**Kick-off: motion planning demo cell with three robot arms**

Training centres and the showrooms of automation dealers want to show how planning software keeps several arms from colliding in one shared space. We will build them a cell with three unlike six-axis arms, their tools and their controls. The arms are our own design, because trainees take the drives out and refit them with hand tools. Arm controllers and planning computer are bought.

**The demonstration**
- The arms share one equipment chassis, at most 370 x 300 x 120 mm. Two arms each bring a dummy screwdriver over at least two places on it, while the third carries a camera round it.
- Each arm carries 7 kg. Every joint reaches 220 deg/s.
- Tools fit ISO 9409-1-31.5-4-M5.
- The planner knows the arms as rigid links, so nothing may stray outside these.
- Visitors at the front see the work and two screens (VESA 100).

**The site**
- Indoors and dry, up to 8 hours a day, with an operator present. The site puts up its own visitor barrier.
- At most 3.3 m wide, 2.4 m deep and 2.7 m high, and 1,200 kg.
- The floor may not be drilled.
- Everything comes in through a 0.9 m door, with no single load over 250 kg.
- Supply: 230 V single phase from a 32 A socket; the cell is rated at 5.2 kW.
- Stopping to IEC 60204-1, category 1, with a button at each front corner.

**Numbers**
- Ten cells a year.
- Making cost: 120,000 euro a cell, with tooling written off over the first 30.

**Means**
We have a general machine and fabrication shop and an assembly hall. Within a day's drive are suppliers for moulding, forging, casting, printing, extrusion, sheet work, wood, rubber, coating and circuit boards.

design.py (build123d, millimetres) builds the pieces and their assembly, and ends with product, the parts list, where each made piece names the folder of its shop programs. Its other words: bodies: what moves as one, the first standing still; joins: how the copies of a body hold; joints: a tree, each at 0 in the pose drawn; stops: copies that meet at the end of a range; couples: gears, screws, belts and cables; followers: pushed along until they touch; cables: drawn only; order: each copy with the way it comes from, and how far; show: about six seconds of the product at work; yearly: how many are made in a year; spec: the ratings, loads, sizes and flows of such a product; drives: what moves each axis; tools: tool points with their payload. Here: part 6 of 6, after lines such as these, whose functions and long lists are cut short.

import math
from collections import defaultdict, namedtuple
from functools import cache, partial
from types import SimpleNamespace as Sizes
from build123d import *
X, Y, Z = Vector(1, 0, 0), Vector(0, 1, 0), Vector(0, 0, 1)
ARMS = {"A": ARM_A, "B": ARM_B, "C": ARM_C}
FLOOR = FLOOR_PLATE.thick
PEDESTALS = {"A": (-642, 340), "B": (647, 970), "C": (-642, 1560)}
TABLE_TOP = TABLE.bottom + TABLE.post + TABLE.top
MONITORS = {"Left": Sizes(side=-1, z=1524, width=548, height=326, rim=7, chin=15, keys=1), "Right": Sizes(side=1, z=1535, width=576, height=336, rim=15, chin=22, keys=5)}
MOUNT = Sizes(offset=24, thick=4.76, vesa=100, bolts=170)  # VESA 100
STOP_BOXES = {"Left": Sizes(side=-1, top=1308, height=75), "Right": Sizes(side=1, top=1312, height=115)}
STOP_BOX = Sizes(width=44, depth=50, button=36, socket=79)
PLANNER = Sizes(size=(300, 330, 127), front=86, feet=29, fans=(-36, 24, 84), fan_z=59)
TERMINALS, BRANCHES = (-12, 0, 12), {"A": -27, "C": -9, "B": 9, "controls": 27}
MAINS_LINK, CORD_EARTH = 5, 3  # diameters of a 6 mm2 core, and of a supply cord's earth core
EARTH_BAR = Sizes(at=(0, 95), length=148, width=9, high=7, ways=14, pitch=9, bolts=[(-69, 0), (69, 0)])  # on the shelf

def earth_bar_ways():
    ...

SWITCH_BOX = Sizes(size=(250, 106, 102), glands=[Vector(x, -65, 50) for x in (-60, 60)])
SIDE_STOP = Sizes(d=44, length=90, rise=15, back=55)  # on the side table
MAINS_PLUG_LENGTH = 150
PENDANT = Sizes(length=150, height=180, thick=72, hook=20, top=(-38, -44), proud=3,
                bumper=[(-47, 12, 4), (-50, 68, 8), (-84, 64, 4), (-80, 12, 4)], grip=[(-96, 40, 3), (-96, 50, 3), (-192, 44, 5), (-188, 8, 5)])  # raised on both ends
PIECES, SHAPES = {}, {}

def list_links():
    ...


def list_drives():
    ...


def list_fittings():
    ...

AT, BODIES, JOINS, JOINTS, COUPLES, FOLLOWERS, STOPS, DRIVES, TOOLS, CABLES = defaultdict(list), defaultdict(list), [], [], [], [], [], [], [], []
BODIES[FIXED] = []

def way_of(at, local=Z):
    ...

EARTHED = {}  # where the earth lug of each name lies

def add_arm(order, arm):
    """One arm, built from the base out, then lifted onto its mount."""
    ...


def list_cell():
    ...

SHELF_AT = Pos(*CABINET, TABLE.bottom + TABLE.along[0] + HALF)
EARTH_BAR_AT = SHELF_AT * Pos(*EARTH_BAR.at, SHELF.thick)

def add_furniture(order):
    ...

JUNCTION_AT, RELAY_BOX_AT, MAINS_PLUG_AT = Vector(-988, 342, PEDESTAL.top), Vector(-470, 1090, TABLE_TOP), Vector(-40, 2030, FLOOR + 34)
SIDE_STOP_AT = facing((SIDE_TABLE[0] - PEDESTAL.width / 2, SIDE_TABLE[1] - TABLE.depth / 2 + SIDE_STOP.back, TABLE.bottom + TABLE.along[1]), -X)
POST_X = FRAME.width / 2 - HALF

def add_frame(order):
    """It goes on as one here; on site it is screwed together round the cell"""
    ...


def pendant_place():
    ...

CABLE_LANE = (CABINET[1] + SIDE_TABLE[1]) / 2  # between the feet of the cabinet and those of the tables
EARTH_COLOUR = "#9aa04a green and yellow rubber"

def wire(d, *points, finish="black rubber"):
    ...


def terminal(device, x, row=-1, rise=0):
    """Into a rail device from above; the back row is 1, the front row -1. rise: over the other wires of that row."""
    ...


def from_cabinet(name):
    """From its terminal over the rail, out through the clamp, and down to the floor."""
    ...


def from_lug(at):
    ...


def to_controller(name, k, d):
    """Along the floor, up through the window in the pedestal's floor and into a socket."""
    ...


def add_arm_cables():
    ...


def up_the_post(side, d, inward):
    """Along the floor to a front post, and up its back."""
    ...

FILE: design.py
def add_earth_wires():
    """Shelf, frame, floor plates and the earth bar hang on the cabinet's earth terminals, each pedestal on its controller's. From the bar a wire goes to each steel panel,
    long enough to lift that off, and to both rear posts, to which the rest of the cabinet's frame is screwed through bare seats and threads.
    The earth core of each supply cord (three arms, two monitors, planner, power supply) leaves the sheath at its breaker for a way of its own on the bar."""
    low, ways = FLOOR + 2, [(EARTH_BAR_AT * Pos(x, y, EARTH_BAR.high)).position for x, y in earth_bar_ways()]
    for branch in ("A", "C", "B", *["controls"] * 4):
        start, way = terminal("Branch breakers", BRANCHES[branch])[0] + Z * CORD_EARTH, ways.pop(0)
        wire(CORD_EARTH, start, Vector(way.X, way.Y, start.Z), way, finish=EARTH_COLOUR)
    wire(4, ways[0], ways[0] + Z * 195, *terminal("Main breaker", 12)[::-1], finish=EARTH_COLOUR)
    for way, name in zip(ways[1:], ("Cabinet side", "post -1", "Cabinet top", "Cabinet back", "post 1", "Service panel")):
        start, out = from_lug(EARTHED[name])
        clear = out + Vector(way_of(EARTHED[name])) * 50
        high = min(clear.Z + 110, TABLE_TOP - 200)
        wire(4, start, out, clear, Vector(clear.X, clear.Y, high), Vector(way.X, way.Y, high), way, finish=EARTH_COLOUR)
    start, out = from_lug(EARTHED["shelf"])
    wire(4, start, out, out + Z * 170, *terminal("Main breaker", -12)[::-1], finish=EARTH_COLOUR)
    start, out = from_lug(EARTHED["frame"])
    wire(4, start, out, out - Y * 70, (out.X, out.Y - 70, low), (-60, 1500, low), (-60, CABLE_LANE, low), *from_cabinet("frame earth")[::-1], finish=EARTH_COLOUR)
    for k in (1, 2):
        start, out = from_lug(EARTHED[f"floor {k}"])
        wire(4, start, out, (out.X, CABLE_LANE, low), *from_cabinet(f"floor earth {k}")[::-1], finish=EARTH_COLOUR)
    for name in PEDESTALS:
        (start, out), (_, before, socket) = from_lug(EARTHED[name]), to_controller(name, 5, 4)
        wire(4, start, out, Vector(out.X, before.Y, before.Z), before, socket, finish=EARTH_COLOUR)


def add_supply_cables():
    wire(12, MAINS_PLUG_AT - Y * MAINS_PLUG_LENGTH, MAINS_PLUG_AT - Y * 220, (-40, 1500, FLOOR + 6), (-10, CABLE_LANE, FLOOR + 6), *from_cabinet("mains")[::-1], finish="#d8d6cf rubber")
    for name, isolator in zip(PEDESTALS, AT["Mains switch box"]):
        way = {"A": [(-420, CABLE_LANE)], "B": [(390, CABLE_LANE), (420, 1000)], "C": [(-30, 820), (-30, 1400), (-400, 1700)]}[name]
        floor = lambda socket, d: [(u + 10 * socket - 30, v, FLOOR + d / 2) for u, v in way]
        socket = lambda k: k - 2 * (name == "B")
        into, out = ([at, Vector(at.X, at.Y, FLOOR + 4.5)] for at in ((isolator * Pos(gland)).position for gland in SWITCH_BOX.glands))
        wire(9, *from_cabinet(f"{name} power"), *floor(2, 9), *into[::-1])
        wire(9, *out, *to_controller(name, socket(2), 9))
        for lead_name, k in ((f"{name} stop", 3), (f"{name} network", 4), *[("pendant stop", 5)] * (name == "B")):
            wire(6, *from_cabinet(lead_name), *floor(k, 6), *to_controller(name, socket(k), 6))
    gland = (SIDE_STOP_AT * Pos(0, SIDE_STOP.rise - SIDE_STOP.d / 2, 20)).position
    wire(6, *from_cabinet("side stop"), (gland.X, CABLE_LANE, FLOOR + 3), (gland.X, gland.Y, 300), gland)
    for x, branch, rise, colour in ((-12, "C", 10, "brown"), (0, "A", 0, "blue")):  # line and neutral, to the busbar
        wire(MAINS_LINK, *terminal("Main breaker", x, 1, rise), *terminal("Branch breakers", BRANCHES[branch], 1, rise)[::-1], finish=f"{colour} rubber")
    wire(6, *terminal("Branch breakers", BRANCHES["controls"], rise=-20), *terminal("Power supply", 12, rise=-20)[::-1])
    wire(6, *terminal("Logic controller", 12, rise=-20), *terminal("Network switch", 12, 1, 20)[::-1])
    for a, b, x in (("Power supply", "Safety relay", 0), ("Power supply", "Logic controller", 12), ("Logic controller", "Network switch", 0)):
        wire(4, *terminal(a, x, 1), *terminal(b, -12, 1)[::-1], finish="red rubber")
    back, z = PLANNER.front + PLANNER.size[1], SHELF_AT.position.Z + 70
    for device, outlet, x in (("Branch breakers", BRANCHES["controls"], -80), ("Network switch", 12, 125)):
        wire(6, *terminal(device, outlet), (x, back + 25, z + 110), (x, back + 25, z), (x, back, z))
    relay = RELAY_BOX_AT + (35, 0, 100)
    wire(6, relay, relay + Z * 40, (-470, 1180, TABLE_TOP + 60), (-400, 1220, TABLE_TOP + 3), (-222, 1200, TABLE_TOP + 14), (-222, 1180, TABLE_TOP - 40), (-222, 1180, FLOOR + 3), (0, 900, FLOOR + 3), *from_cabinet("relay box")[::-1])
    gland = (pendant_place() * Pos(0, -PENDANT.height - 50, 20)).position
    wire(7, gland, gland - Z * 150, gland + (20, 30, -260), gland + (-20, 120, FLOOR + 3.5 - gland.Z), *to_controller("B", 3, 7), finish="#77797c rubber")
    for name, m in MONITORS.items():
        s, b, x = m.side, STOP_BOXES[name], m.side * POST_X
        gland, under, rear = Vector(x, -STOP_BOX.depth / 2, b.top - b.height - 29), m.z - m.height / 2, -MOUNT.thick - 10
        wire(8, *from_cabinet(f"{name} stop"), *up_the_post(s, 8, 8), (x - s * 14, 50, gland.Z - 130), (x - s * 36, 44, gland.Z - 60), (x - s * 34, -25, gland.Z - 44), gland - Z * 30, gland, finish="#4b4d50 rubber")
        for start, inward, reach in ((from_cabinet(f"{name} monitor"), 0, 105), (from_cabinet(f"{name} video"), -8, 135)):
            wire(6, *start, *up_the_post(s, 6, inward), (x - s * inward, 44, under - 110), (x - s * 32, 48, under + 30), (x - s * 50, 10, under - 45 - inward), (x - s * reach, 10, under - 45 - inward),
                 (x - s * reach, 14, m.z - 95), (x - s * reach, rear, m.z - 95))


ORDER = []
list_links()
list_drives()
list_fittings()
list_cell()
add_furniture(ORDER)
for arm in ARMS.values():
    add_arm(ORDER, arm)
add_frame(ORDER)

# Supply: 230 V 32 A from the mains plug to the main breaker, and by two 6 mm2 cores to the busbar; from there through a 10 A breaker and an isolator each to three arm controllers (1.5 kW), and
#   through a 6 A breaker to the planner (500 W), both monitors and the 24 V 5 A power supply, which feeds safety relay, logic controller and network switch.
#   The earth core of each of these cords ends on the earth bar. Network leads join the switch to the planner, the logic controller and each arm controller.
# Each arm controller has six 200 V servo amplifiers, six 24 V brake outputs and the 5 V of six encoders. Peak currents: axes 1 and 2 12 A, axis 3 8 A,
#   axis 4 5 A, axes 5 and 6 3 A; a third of that is continuous. A motor cable and an encoder cable run to each base's plate: 18 phases, six brake pairs and
#   earth take 31 contacts of 13 A or 16 A. From there a power lead goes to each drive's plug, with its phases, earth and brake pair, and a spur of the encoder bus beside it.
# Earth: a wire from each controller ends on its arm's base, to which the plate is bonded by serrated washers under its four screws. From the lug inside the plate a bond
#   goes to the turret, and a core to each motor's housing, which is screwed to the bare seat of its link: base, upper arm, elbow, forearm and wrist.
# The bus passes the back-up board, which leaves its 5 V as they are and adds the battery line: 3.6 V, 0.2 mA for six encoders, drawn only while the 5 V is off.
# Arm B carries a network lead from the switch to the socket on its forearm.
# The stop buttons on both posts, on the side table and on the pendant (led through controller B by a lead of its own) lie in series on the two channels of
#   the safety relay, with the gate switch and the two buttons on the site's barrier, which are plugged in on the right post together with the reset button.
#   The relay has all three controllers brake on their paths, and cuts their amplifiers 1.5 s later (IEC 60204-1, category 1); the brakes then close.
# The cell has no guards and senses no people: it runs under an operator's eye.
add_arm_cables()
add_supply_cables()
add_earth_wires()


def pose(seconds, **arms):
    return {"move": {f"{name}{k}": angle for name, angles in arms.items() for k, angle in enumerate(angles, 1)}, "seconds": seconds}


SHOW = [
    pose(1.4, A=(50, 49, -8, 0, -41, 0), C=(-62, 41, -18, 0, -23, 0), B=(20, 14, 36, 0, -50, 0)),
    pose(0.7, A=(50.1, 58.8, -3, 0, -55.8, 0), C=(-62.1, 48.9, -13.1, 0, -35.8, 0), B=(39, 24, 39, -42, -56, 60)),
    pose(0.9, A=(53, 55, -14, -24, -36, 20), C=(-65, 46, -25, 15, -15, -15), B=(-12, 15, 48, 55, -67, 150)),
    pose(0.8, A=(43.6, 70.7, -21.2, 0, -49.5, 35), C=(-58.8, 58, -29.6, 0, -28.4, -30), B=(7, 12, 41, 0, -52, 270)),
    pose(0.6, A=(44, 63, -25, 0, -38, 35), C=(-59, 52, -36, 0, -16, -30), B=(19, -4, 35, 0, -31, 360)),
    pose(1.6, A=(0,) * 6, C=(0,) * 6, B=(0,) * 6),
]


def copies(piece):
    shape = SHAPES[piece]()
    return [at * shape for at in AT[piece]]


if __name__ == "__main__":
    assembly = Compound(children=[
        *copies("Base A"),  # Base A
        *copies("Turret A"),  # Turret A
        *copies("Upper arm A"),  # Upper arm A
        *copies("Elbow A"),  # Elbow A
        *copies("Forearm A"),  # Forearm A
        *copies("Wrist A"),  # Wrist A
        *copies("Drive side shoulder cover A"),  # Drive side shoulder cover A
        *copies("Cable side shoulder cover A"),  # Cable side shoulder cover A
        *copies("Drive side elbow cover A"),  # Drive side elbow cover A
        *copies("Cable side elbow cover A"),  # Cable side elbow cover A
        *copies("Drive side forearm cover A"),  # Drive side forearm cover A
        *copies("Cable side forearm cover A"),  # Cable side forearm cover A
        *copies("Drive side wrist cover A"),  # Drive side wrist cover A
        *copies("Cable side wrist cover A"),  # Cable side wrist cover A
        *copies("Base B"),  # Base B
        *copies("Turret B"),  # Turret B
        *copies("Upper arm B"),  # Upper arm B
        *copies("Elbow B"),  # Elbow B
        *copies("Forearm B"),  # Forearm B
        *copies("Wrist B"),  # Wrist B
        *copies("Drive side shoulder cover B"),  # Drive side shoulder cover B
        *copies("Cable side shoulder cover B"),  # Cable side shoulder cover B
        *copies("Drive side elbow cover B"),  # Drive side elbow cover B
        *copies("Cable side elbow cover B"),  # Cable side elbow cover B
        *copies("Drive side wrist cover B"),  # Drive side wrist cover B
        *copies("Cable side wrist cover B"),  # Cable side wrist cover B
        *copies("Base C"),  # Base C
        *copies("Turret C"),  # Turret C
        *copies("Upper arm C"),  # Upper arm C
        *copies("Elbow C"),  # Elbow C
        *copies("Forearm C"),  # Forearm C
        *copies("Wrist C"),  # Wrist C
        *copies("Drive side base cover C"),  # Drive side base cover C
        *copies("Cable side base cover C"),  # Cable side base cover C
        *copies("Drive side shoulder cover C"),  # Drive side shoulder cover C
        *copies("Cable side shoulder cover C"),  # Cable side shoulder cover C
        *copies("Drive side elbow cover C"),  # Drive side elbow cover C
        *copies("Cable side elbow cover C"),  # Cable side elbow cover C
        *copies("Drive side wrist cover C"),  # Drive side wrist cover C
        *copies("Cable side wrist cover C"),  # Cable side wrist cover C
        *copies("Stator 32"),  # Stator 32
        *copies("Rotor 32"),  # Rotor 32
        *copies("Brake 32"),  # Brake 32
        *copies("Brake disc 32"),  # Brake disc 32
        *copies("Encoder 32"),  # Encoder 32
        *copies("Encoder disc 32"),  # Encoder disc 32
        *copies("O-ring 32"),  # O-ring 32
        *copies("Motor housing 32"),  # Motor housing 32
        *copies("Rotor shaft 32"),  # Rotor shaft 32
        *copies("Cable sleeve 32"),  # Cable sleeve 32
        *copies("Sleeve guide 32"),  # Sleeve guide 32
        *copies("Blanking plug 32"),  # Blanking plug 32
        *copies("Stator 25"),  # Stator 25
        *copies("Rotor 25"),  # Rotor 25
        *copies("Brake 25"),  # Brake 25
        *copies("Brake disc 25"),  # Brake disc 25
        *copies("Encoder 25"),  # Encoder 25
        *copies("Encoder disc 25"),  # Encoder disc 25
        *copies("O-ring 25"),  # O-ring 25
        *copies("Motor housing 25"),  # Motor housing 25
        *copies("Rotor shaft 25"),  # Rotor shaft 25
        *copies("Cable sleeve 25"),  # Cable sleeve 25
        *copies("Sleeve guide 25"),  # Sleeve guide 25
        *copies("Blanking plug 25"),  # Blanking plug 25
        *copies("Stator 17"),  # Stator 17
        *copies("Rotor 17"),  # Rotor 17
        *copies("Brake 17"),  # Brake 17
        *copies("Brake disc 17"),  # Brake disc 17
        *copies("Encoder 17"),  # Encoder 17
        *copies("Encoder disc 17"),  # Encoder disc 17
        *copies("O-ring 17"),  # O-ring 17
        *copies("Motor housing 17"),  # Motor housing 17
        *copies("Rotor shaft 17"),  # Rotor shaft 17
        *copies("Cable tie 17"),  # Cable tie 17
        *copies("Cable sleeve 17"),  # Cable sleeve 17
        *copies("Sleeve guide 17"),  # Sleeve guide 17
        *copies("Blanking plug 17"),  # Blanking plug 17
        *copies("Stator 14"),  # Stator 14
        *copies("Rotor 14"),  # Rotor 14
        *copies("Brake 14"),  # Brake 14
        *copies("Brake disc 14"),  # Brake disc 14
        *copies("Encoder 14"),  # Encoder 14
        *copies("Encoder disc 14"),  # Encoder disc 14
        *copies("O-ring 14"),  # O-ring 14
        *copies("Motor housing 14"),  # Motor housing 14
        *copies("Rotor shaft 14"),  # Rotor shaft 14
        *copies("Cable tie 14"),  # Cable tie 14
        *copies("Key"),  # Key
        *copies("Pulley key 5M"),  # Pulley key 5M
        *copies("Pulley key 3M"),  # Pulley key 3M
        *copies("Hole plug"),  # Hole plug
        *copies("Lead bush"),  # Lead bush
        *copies("Coupling socket"),  # Coupling socket
        *copies("Coupling plug"),  # Coupling plug
        *copies("Small coupling socket"),  # Small coupling socket
        *copies("Small coupling plug"),  # Small coupling plug
        *copies("Harness clip 10"),  # Harness clip 10
        *copies("Harness clip 12"),  # Harness clip 12
        *copies("Harness clip 14"),  # Harness clip 14
        *copies("Harness clip 14.5"),  # Harness clip 14.5
        *copies("Harness clip 16.5"),  # Harness clip 16.5
        *copies("Clip post"),  # Clip post
        *copies("Servo stator 400 W"),  # Servo stator 400 W
        *copies("Servo rotor 400 W"),  # Servo rotor 400 W
        *copies("Servo brake 400 W"),  # Servo brake 400 W
        *copies("Servo encoder 400 W"),  # Servo encoder 400 W
        *copies("Servo plug 400 W"),  # Servo plug 400 W
        *copies("Pulley 5M"),  # Pulley 5M
        *copies("Motor plate 400 W"),  # Motor plate 400 W
        *copies("Servo stator 100 W"),  # Servo stator 100 W
        *copies("Servo rotor 100 W"),  # Servo rotor 100 W
        *copies("Servo brake 100 W"),  # Servo brake 100 W
        *copies("Servo encoder 100 W"),  # Servo encoder 100 W
        *copies("Servo plug 100 W"),  # Servo plug 100 W
        *copies("Pulley 3M"),  # Pulley 3M
        *copies("Motor plate 100 W"),  # Motor plate 100 W
        *copies("Set screw M4x6"),  # Set screw M4x6
        *copies("Set screw M3x4"),  # Set screw M3x4
        *copies("Set screw M3x3"),  # Set screw M3x3
        *copies("Bearing 6801 outer"),  # Bearing 6801 outer
        *copies("Bearing 6801 inner"),  # Bearing 6801 inner
        *copies("Bearing 6805 outer"),  # Bearing 6805 outer
        *copies("Bearing 6805 inner"),  # Bearing 6805 inner
        *copies("Bearing 6806 outer"),  # Bearing 6806 outer
        *copies("Bearing 6806 inner"),  # Bearing 6806 inner
        *copies("Bearing 6810 outer"),  # Bearing 6810 outer
        *copies("Bearing 6810 inner"),  # Bearing 6810 inner
        *copies("Cable hub large"),  # Cable hub large
        *copies("Hub liner large"),  # Hub liner large
        *copies("Cable hub small"),  # Cable hub small
        *copies("Hub liner small"),  # Hub liner small
        *copies("Drive hub 25"),  # Drive hub 25
        *copies("Drive hub 32"),  # Drive hub 32
        *copies("Tool flange"),  # Tool flange
        *copies("Stop dog A"),  # Stop dog A
        *copies("Stop dog C"),  # Stop dog C
        *copies("Stop buffer"),  # Stop buffer
        *copies("Latched connector plate"),  # Latched connector plate
        *copies("Round connector plate"),  # Round connector plate
        *copies("Latched plate gasket"),  # Latched plate gasket
        *copies("Round plate gasket"),  # Round plate gasket
        *copies("Hand port cover"),  # Hand port cover
        *copies("Rating plate"),  # Rating plate
        *copies("Latch socket"),  # Latch socket
        *copies("Latch hood"),  # Latch hood
        *copies("Latch lever"),  # Latch lever
        *copies("Earth lock washer"),  # Earth lock washer
        *copies("Earth lug"),  # Earth lug
        *copies("Earth tag"),  # Earth tag
        *copies("Washer M4"),  # Washer M4
        *copies("Washer M5"),  # Washer M5
        *copies("Washer M6"),  # Washer M6
        *copies("Round socket"),  # Round socket
        *copies("Round plug"),  # Round plug
        *copies("Signal socket"),  # Signal socket
        *copies("Signal plug"),  # Signal plug
        *copies("Air elbow"),  # Air elbow
        *copies("Network socket"),  # Network socket
        *copies("Network plug"),  # Network plug
        *copies("Lock nut"),  # Lock nut
        *copies("Service port"),  # Service port
        *copies("Standoff"),  # Standoff
        *copies("Encoder back-up board"),  # Encoder back-up board
        *copies("Driver plate"),  # Driver plate
        *copies("Driver pilot"),  # Driver pilot
        *copies("Driver body"),  # Driver body
        *copies("Driver bit"),  # Driver bit
        *copies("Camera spacer"),  # Camera spacer
        *copies("Camera plate"),  # Camera plate
        *copies("Camera"),  # Camera
        *copies("Camera light"),  # Camera light
        *copies("Frame post"),  # Frame post
        *copies("Frame head rail"),  # Frame head rail
        *copies("Frame sill rail"),  # Frame sill rail
        *copies("Frame side rail"),  # Frame side rail
        *copies("Table post"),  # Table post
        *copies("Table cross rail"),  # Table cross rail
        *copies("Side table cross rail"),  # Side table cross rail
        *copies("Table side rail"),  # Table side rail
        *copies("Floor plate"),  # Floor plate
        *copies("Pedestal top"),  # Pedestal top
        *copies("Pedestal floor"),  # Pedestal floor
        *copies("Pedestal side"),  # Pedestal side
        *copies("Joining plate"),  # Joining plate
        *copies("Pedestal tie"),  # Pedestal tie
        *copies("Table tie"),  # Table tie
        *copies("Service panel"),  # Service panel
        *copies("Cabinet top"),  # Cabinet top
        *copies("Work table top"),  # Work table top
        *copies("Side table top"),  # Side table top
        *copies("Cabinet front"),  # Cabinet front
        *copies("Cabinet back"),  # Cabinet back
        *copies("Cabinet side"),  # Cabinet side
        *copies("Cabinet sill"),  # Cabinet sill
        *copies("Foot plate"),  # Foot plate
        *copies("Side table front"),  # Side table front
        *copies("Sign plate"),  # Sign plate
        *copies("Sign"),  # Sign
        *copies("Cabinet shelf"),  # Cabinet shelf
        *copies("Fixture plate"),  # Fixture plate
        *copies("Mast foot"),  # Mast foot
        *copies("Mast gusset"),  # Mast gusset
        *copies("Monitor plate"),  # Monitor plate
        *copies("Pedestal band"),  # Pedestal band
        *copies("Pedestal grid band"),  # Pedestal grid band
        *copies("Pedestal side band"),  # Pedestal side band
        *copies("Pedestal skin"),  # Pedestal skin
        *copies("Pedestal skin B"),  # Pedestal skin B
        *copies("Joining block"),  # Joining block
        *copies("Pedestal leg"),  # Pedestal leg
        *copies("Cable holder"),  # Cable holder
        *copies("Pendant holder"),  # Pendant holder
        *copies("Adapter plate"),  # Adapter plate
        *copies("Riser"),  # Riser
        *copies("Riser plate"),  # Riser plate
        *copies("Mast"),  # Mast
        *copies("Workpiece"),  # Workpiece
        *copies("Cable clamp"),  # Cable clamp
        *copies("Earth bar"),  # Earth bar
        *copies("Earth stud"),  # Earth stud
        *copies("Slot nut M4"),  # Slot nut M4
        *copies("Slot nut M6"),  # Slot nut M6
        *copies("Slot nut M8"),  # Slot nut M8
        *copies("Corner bracket"),  # Corner bracket
        *copies("Foot bracket"),  # Foot bracket
        *copies("Nut M4"),  # Nut M4
        *copies("Nut M5"),  # Nut M5
        *copies("Nut M8"),  # Nut M8
        *copies("Nut M12"),  # Nut M12
        *copies("Nut M16"),  # Nut M16
        *copies("Frame foot"),  # Frame foot
        *copies("Table foot"),  # Table foot
        *copies("Pedestal foot"),  # Pedestal foot
        *copies("Castor"),  # Castor
        *copies("Arm controller"),  # Arm controller
        *copies("Planner"),  # Planner
        *copies("Planner display"),  # Planner display
        *copies("Planner button"),  # Planner button
        *copies("Mounting rail"),  # Mounting rail
        *copies("Main breaker"),  # Main breaker
        *copies("Branch breakers"),  # Branch breakers
        *copies("Power supply"),  # Power supply
        *copies("Safety relay"),  # Safety relay
        *copies("Logic controller"),  # Logic controller
        *copies("Network switch"),  # Network switch
        *copies("Left monitor"),  # Left monitor
        *copies("Left screen"),  # Left screen
        *copies("Left stop box"),  # Left stop box
        *copies("Left stop button"),  # Left stop button
        *copies("Right monitor"),  # Right monitor
        *copies("Right screen"),  # Right screen
        *copies("Right stop box"),  # Right stop box
        *copies("Right stop button"),  # Right stop button
        *copies("Barrier socket"),  # Barrier socket
        *copies("Side stop box"),  # Side stop box
        *copies("Side stop button"),  # Side stop button
        *copies("Mains switch box"),  # Mains switch box
        *copies("Junction box"),  # Junction box
        *copies("Relay box"),  # Relay box
        *copies("Mains plug"),  # Mains plug
        *copies("Teach pendant"),  # Teach pendant
        *copies("Pendant stop button"),  # Pendant stop button
        *copies("Button screw M5x14"),  # Button screw M5x14
        *copies("Button screw M8x45"),  # Button screw M8x45
        *copies("Countersunk screw M8x20"),  # Countersunk screw M8x20
        *copies("Screw M6x14"),  # Screw M6x14
        *copies("Screw M6x30"),  # Screw M6x30
        *copies("Screw M4x6"),  # Screw M4x6
        *copies("Screw M6x25"),  # Screw M6x25
        *copies("Countersunk screw M6x30"),  # Countersunk screw M6x30
        *copies("Button screw M4x8"),  # Button screw M4x8
        *copies("Screw M6x16"),  # Screw M6x16
        *copies("Dowel 5x16"),  # Dowel 5x16
        *copies("Screw M8x16"),  # Screw M8x16
        *copies("Button screw M5x16"),  # Button screw M5x16
        *copies("Screw M4x12"),  # Screw M4x12
        *copies("Button screw M4x6"),  # Button screw M4x6
        *copies("Button screw M4x10"),  # Button screw M4x10
        *copies("Screw M4x35"),  # Screw M4x35
        *copies("Button screw M6x12"),  # Button screw M6x12
        *copies("Screw M6x55"),  # Screw M6x55
        *copies("Dowel 8x40"),  # Dowel 8x40
        *copies("Screw M10x25"),  # Screw M10x25
        *copies("Dowel 12x120"),  # Dowel 12x120
        *copies("Screw M10x120"),  # Screw M10x120
        *copies("Dowel 8x20"),  # Dowel 8x20
        *copies("Diamond pin"),  # Diamond pin
        *copies("Screw M3x6"),  # Screw M3x6
        *copies("Circular spline 25 ratio 80"),  # Circular spline 25 ratio 80
        *copies("Flexspline 25 ratio 80"),  # Flexspline 25 ratio 80
        *copies("Wave generator 25 ratio 80"),  # Wave generator 25 ratio 80
        *copies("Dowel 4x10"),  # Dowel 4x10
        *copies("Screw M3x30"),  # Screw M3x30
        *copies("Screw M4x20"),  # Screw M4x20
        *copies("Screw M4x8"),  # Screw M4x8
        *copies("Screw M4x14"),  # Screw M4x14
        *copies("Screw M5x20"),  # Screw M5x20
        *copies("Circular spline 25 ratio 100"),  # Circular spline 25 ratio 100
        *copies("Flexspline 25 ratio 100"),  # Flexspline 25 ratio 100
        *copies("Wave generator 25 ratio 100"),  # Wave generator 25 ratio 100
        *copies("Screw M5x25"),  # Screw M5x25
        *copies("Screw M5x14"),  # Screw M5x14
        *copies("Circular spline 20 ratio 80"),  # Circular spline 20 ratio 80
        *copies("Flexspline 20 ratio 80"),  # Flexspline 20 ratio 80
        *copies("Wave generator 20 ratio 80"),  # Wave generator 20 ratio 80
        *copies("Screw M5x12"),  # Screw M5x12
        *copies("Screw M4x10"),  # Screw M4x10
        *copies("Belt 460"),  # Belt 460
        *copies("Circular spline 17 ratio 50"),  # Circular spline 17 ratio 50
        *copies("Flexspline 17 ratio 50"),  # Flexspline 17 ratio 50
        *copies("Wave generator 17 ratio 50"),  # Wave generator 17 ratio 50
        *copies("Dowel 3x10"),  # Dowel 3x10
        *copies("Screw M3x10"),  # Screw M3x10
        *copies("Screw M2.5x25"),  # Screw M2.5x25
        *copies("Screw M3x16"),  # Screw M3x16
        *copies("Screw M4x16"),  # Screw M4x16
        *copies("Screw M3x4"),  # Screw M3x4
        *copies("Circular spline 17 flat ratio 80"),  # Circular spline 17 flat ratio 80
        *copies("Flexspline 17 flat ratio 80"),  # Flexspline 17 flat ratio 80
        *copies("Wave generator 17 flat ratio 80"),  # Wave generator 17 flat ratio 80
        *copies("Screw M3x12"),  # Screw M3x12
        *copies("Screw M3x8"),  # Screw M3x8
        *copies("Belt 285"),  # Belt 285
        *copies("Circular spline 14 ratio 50"),  # Circular spline 14 ratio 50
        *copies("Flexspline 14 ratio 50"),  # Flexspline 14 ratio 50
        *copies("Wave generator 14 ratio 50"),  # Wave generator 14 ratio 50
        *copies("Dowel 5x10"),  # Dowel 5x10
        *copies("Screw M2.5x8"),  # Screw M2.5x8
        *copies("Screw M2.5x22"),  # Screw M2.5x22
        *copies("Screw M3x18"),  # Screw M3x18
        *copies("Screw M5x16"),  # Screw M5x16
        *copies("Screw M10x35"),  # Screw M10x35
        *copies("Circular spline 32 ratio 100"),  # Circular spline 32 ratio 100
        *copies("Flexspline 32 ratio 100"),  # Flexspline 32 ratio 100
        *copies("Wave generator 32 ratio 100"),  # Wave generator 32 ratio 100
        *copies("Screw M12x25"),  # Screw M12x25
        *copies("Screw M6x18"),  # Screw M6x18
        *copies("Circular spline 20 ratio 100"),  # Circular spline 20 ratio 100
        *copies("Flexspline 20 ratio 100"),  # Flexspline 20 ratio 100
        *copies("Wave generator 20 ratio 100"),  # Wave generator 20 ratio 100
        *copies("Belt 500"),  # Belt 500
        *copies("Screw M5x40"),  # Screw M5x40
        *copies("Circular spline 32 ratio 80"),  # Circular spline 32 ratio 80
        *copies("Flexspline 32 ratio 80"),  # Flexspline 32 ratio 80
        *copies("Wave generator 32 ratio 80"),  # Wave generator 32 ratio 80
        *copies("Belt 450"),  # Belt 450
        *copies("Screw M4x5"),  # Screw M4x5
        *copies("Button screw M6x16"),  # Button screw M6x16
        *copies("Screw M4x50"),  # Screw M4x50
    ])

product = {
    "name": "Three-arm motion planning demo cell",
    "yearly": 10,
    "pieces": {name: words for name, words in PIECES.items() if name in AT},
    "bodies": BODIES,
    "joins": JOINS,
    "joints": JOINTS,
    "couples": COUPLES,
    "followers": FOLLOWERS,
    "stops": STOPS,
    "drives": DRIVES,
    "tools": TOOLS,
    "cables": CABLES,
    "order": ORDER,
    "show": SHOW,
    "spec": {"grams": 1000000, "size": [2954, 2180, 2424], "volts": 230, "watts": 5200, "mates": [[f"Tool flange-{k}", "PCD 31.5"] for k in (1, 2, 3)]},
}
